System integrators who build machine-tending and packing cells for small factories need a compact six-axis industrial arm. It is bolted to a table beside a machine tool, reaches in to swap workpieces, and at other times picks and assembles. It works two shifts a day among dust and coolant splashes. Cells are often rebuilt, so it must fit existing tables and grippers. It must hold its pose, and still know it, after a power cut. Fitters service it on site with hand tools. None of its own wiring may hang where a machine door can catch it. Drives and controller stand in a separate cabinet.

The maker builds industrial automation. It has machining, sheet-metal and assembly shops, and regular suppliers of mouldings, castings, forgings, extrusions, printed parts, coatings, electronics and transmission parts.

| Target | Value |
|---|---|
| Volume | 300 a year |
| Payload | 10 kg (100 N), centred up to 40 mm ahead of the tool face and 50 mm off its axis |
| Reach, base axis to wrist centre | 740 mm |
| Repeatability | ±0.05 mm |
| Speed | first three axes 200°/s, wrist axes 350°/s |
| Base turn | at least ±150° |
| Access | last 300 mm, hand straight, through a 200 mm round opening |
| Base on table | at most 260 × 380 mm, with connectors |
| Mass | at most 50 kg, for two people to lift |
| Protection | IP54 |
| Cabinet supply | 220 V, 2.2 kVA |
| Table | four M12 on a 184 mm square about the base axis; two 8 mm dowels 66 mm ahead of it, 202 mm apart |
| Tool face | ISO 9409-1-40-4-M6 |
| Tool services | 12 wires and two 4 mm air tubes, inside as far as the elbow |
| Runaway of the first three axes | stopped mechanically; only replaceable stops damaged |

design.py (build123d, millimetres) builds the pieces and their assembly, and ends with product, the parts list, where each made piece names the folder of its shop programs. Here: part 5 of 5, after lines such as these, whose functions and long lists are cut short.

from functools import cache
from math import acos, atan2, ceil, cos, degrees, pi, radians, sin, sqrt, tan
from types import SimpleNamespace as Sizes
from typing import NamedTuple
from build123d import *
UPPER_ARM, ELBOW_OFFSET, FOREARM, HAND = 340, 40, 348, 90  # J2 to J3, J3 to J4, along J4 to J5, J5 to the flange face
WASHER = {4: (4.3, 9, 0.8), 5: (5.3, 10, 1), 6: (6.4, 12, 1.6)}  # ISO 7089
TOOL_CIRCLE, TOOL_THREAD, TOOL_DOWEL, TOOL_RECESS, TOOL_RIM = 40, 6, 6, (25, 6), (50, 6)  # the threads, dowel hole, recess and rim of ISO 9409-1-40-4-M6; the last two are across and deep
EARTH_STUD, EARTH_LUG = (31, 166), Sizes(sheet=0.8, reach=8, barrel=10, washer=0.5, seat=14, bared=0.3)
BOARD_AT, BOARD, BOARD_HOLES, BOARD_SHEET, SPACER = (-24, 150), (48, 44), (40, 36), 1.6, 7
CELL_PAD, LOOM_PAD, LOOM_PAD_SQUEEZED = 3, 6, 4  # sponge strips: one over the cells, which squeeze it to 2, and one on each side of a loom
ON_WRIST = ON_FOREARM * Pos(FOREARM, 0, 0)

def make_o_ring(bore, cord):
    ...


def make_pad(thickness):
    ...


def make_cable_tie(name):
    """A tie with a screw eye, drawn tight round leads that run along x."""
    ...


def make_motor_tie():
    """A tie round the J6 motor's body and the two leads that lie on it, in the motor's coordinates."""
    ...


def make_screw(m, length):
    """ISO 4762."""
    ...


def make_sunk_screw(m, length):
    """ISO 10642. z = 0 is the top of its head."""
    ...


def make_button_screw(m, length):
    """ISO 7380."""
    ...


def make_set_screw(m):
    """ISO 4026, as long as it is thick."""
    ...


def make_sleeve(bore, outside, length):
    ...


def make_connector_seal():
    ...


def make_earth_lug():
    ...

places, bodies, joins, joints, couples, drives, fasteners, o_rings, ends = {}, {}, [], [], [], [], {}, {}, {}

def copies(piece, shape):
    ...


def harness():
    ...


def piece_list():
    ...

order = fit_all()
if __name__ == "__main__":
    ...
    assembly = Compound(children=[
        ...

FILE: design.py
        *copies("Board spacer", make_sleeve(3.2, 6, SPACER)),  # Board spacer
        *copies("Connector seal", make_connector_seal()),  # Connector seal
        *copies("Earth lug", make_earth_lug()),  # Earth lug
        *copies("Toothed washer", make_sleeve(WASHER[4][0], 8, EARTH_LUG.washer)),  # Toothed washer
        *copies("Cell pad", make_pad(CELL_PAD)),  # Cell pad
        *copies("Loom pad", make_pad(LOOM_PAD_SQUEEZED)),  # Loom pad
        *copies("Tie for 2 leads", make_cable_tie("Tie for 2 leads")),  # Tie for 2 leads
        *copies("Tie for 4 leads", make_cable_tie("Tie for 4 leads")),  # Tie for 4 leads
        *copies("Elbow tie", make_cable_tie("Elbow tie")),  # Elbow tie
        *copies("J6 motor tie", make_motor_tie()),  # J6 motor tie
        *copies("Set screw M3", make_set_screw(3)),  # Set screw M3
        *copies("Set screw M4", make_set_screw(4)),  # Set screw M4
        *copies("Set screw M5", make_set_screw(5)),  # Set screw M5
        *copies("Washer M4", make_sleeve(*WASHER[4])),  # Washer M4
        *copies("Washer M5", make_sleeve(*WASHER[5])),  # Washer M5
        *copies("Washer M6", make_sleeve(*WASHER[6])),  # Washer M6
        *copies("J1 output O-ring", make_o_ring(*o_rings["J1 output O-ring"])),  # J1 output O-ring
        *copies("J2 reducer O-ring", make_o_ring(*o_rings["J2 reducer O-ring"])),  # J2 reducer O-ring
        *copies("J2 support O-ring", make_o_ring(*o_rings["J2 support O-ring"])),  # J2 support O-ring
        *copies("J4 output O-ring", make_o_ring(*o_rings["J4 output O-ring"])),  # J4 output O-ring
        *copies("J3 reducer O-ring", make_o_ring(*o_rings["J3 reducer O-ring"])),  # J3 reducer O-ring
        *copies("J3 support O-ring", make_o_ring(*o_rings["J3 support O-ring"])),  # J3 support O-ring
        *copies("J5 reducer O-ring", make_o_ring(*o_rings["J5 reducer O-ring"])),  # J5 reducer O-ring
        *copies("J5 support O-ring", make_o_ring(*o_rings["J5 support O-ring"])),  # J5 support O-ring
        *copies("J6 O-ring", make_o_ring(*o_rings["J6 O-ring"])),  # J6 O-ring
        *copies("Screw M3x6", make_screw(3, 6)),  # Screw M3x6
        *copies("Screw M3x8", make_screw(3, 8)),  # Screw M3x8
        *copies("Screw M3x10", make_screw(3, 10)),  # Screw M3x10
        *copies("Screw M3x12", make_screw(3, 12)),  # Screw M3x12
        *copies("Screw M3x20", make_screw(3, 20)),  # Screw M3x20
        *copies("Screw M3x35", make_screw(3, 35)),  # Screw M3x35
        *copies("Screw M4x5", make_screw(4, 5)),  # Screw M4x5
        *copies("Screw M4x8", make_screw(4, 8)),  # Screw M4x8
        *copies("Screw M4x10", make_screw(4, 10)),  # Screw M4x10
        *copies("Screw M4x12", make_screw(4, 12)),  # Screw M4x12
        *copies("Screw M4x16", make_screw(4, 16)),  # Screw M4x16
        *copies("Screw M4x20", make_screw(4, 20)),  # Screw M4x20
        *copies("Screw M5x12", make_screw(5, 12)),  # Screw M5x12
        *copies("Screw M5x16", make_screw(5, 16)),  # Screw M5x16
        *copies("Screw M5x20", make_screw(5, 20)),  # Screw M5x20
        *copies("Screw M5x35", make_screw(5, 35)),  # Screw M5x35
        *copies("Screw M6x16", make_screw(6, 16)),  # Screw M6x16
        *copies("Screw M6x20", make_screw(6, 20)),  # Screw M6x20
        *copies("Screw M6x25", make_screw(6, 25)),  # Screw M6x25
        *copies("Screw M8x20", make_screw(8, 20)),  # Screw M8x20
        *copies("Screw M10x25", make_screw(10, 25)),  # Screw M10x25
        *copies("Button screw M4x12", make_button_screw(4, 12)),  # Button screw M4x12
        *copies("Sunk screw M3x10", make_sunk_screw(3, 10)),  # Sunk screw M3x10
        *copies("Sunk screw M3x16", make_sunk_screw(3, 16)),  # Sunk screw M3x16
        *copies("Sunk screw M5x12", make_sunk_screw(5, 12)),  # Sunk screw M5x12
        *copies("Sunk screw M6x16", make_sunk_screw(6, 16)),  # Sunk screw M6x16
    ])

    product = {
        "name": "MB10S-740 six-axis industrial arm",
        "yearly": 300,
        "pieces": piece_list(),
        "bodies": bodies,
        "joins": joins,
        "joints": joints,
        "couples": couples,
        "drives": drives,
        "tools": [{"on": "Tool flange-1", "at": list((ON_WRIST * Pos(HAND, 0, 0)).position), "payload_kg": 10}],
        "cables": harness(),
        "order": order,
        "show": [
            {"move": {"J1": -60, "J2": 55, "J3": -15, "J5": 58}, "seconds": 1.2},
            {"move": {"J2": 72, "J3": -14, "J5": 40, "J6": 90}, "seconds": 0.6},
            {"move": {"J2": 30, "J3": -20, "J5": 80}, "seconds": 0.7},
            {"move": {"J1": 115, "J4": 90, "J5": -50, "J6": -180}, "seconds": 1.5},
            {"move": {"J2": 70, "J3": -25, "J4": 0, "J5": 53, "J6": 0}, "seconds": 1},
            {"move": {"J1": 0, "J2": 0, "J3": 0, "J5": 0}, "seconds": 1.3},
        ],
        "stands": False,
        "mounted": ["Base-1"],
        "spec": {"grams": 38000, "volts": 220, "watts": 2200, "ip": 54, "mates": [["Tool flange-1", f"PCD {TOOL_CIRCLE}"]],
                 "loads": [{"on": "Tool flange-1", "newtons": 100, "way": [0, 0, -1]}]},
    }
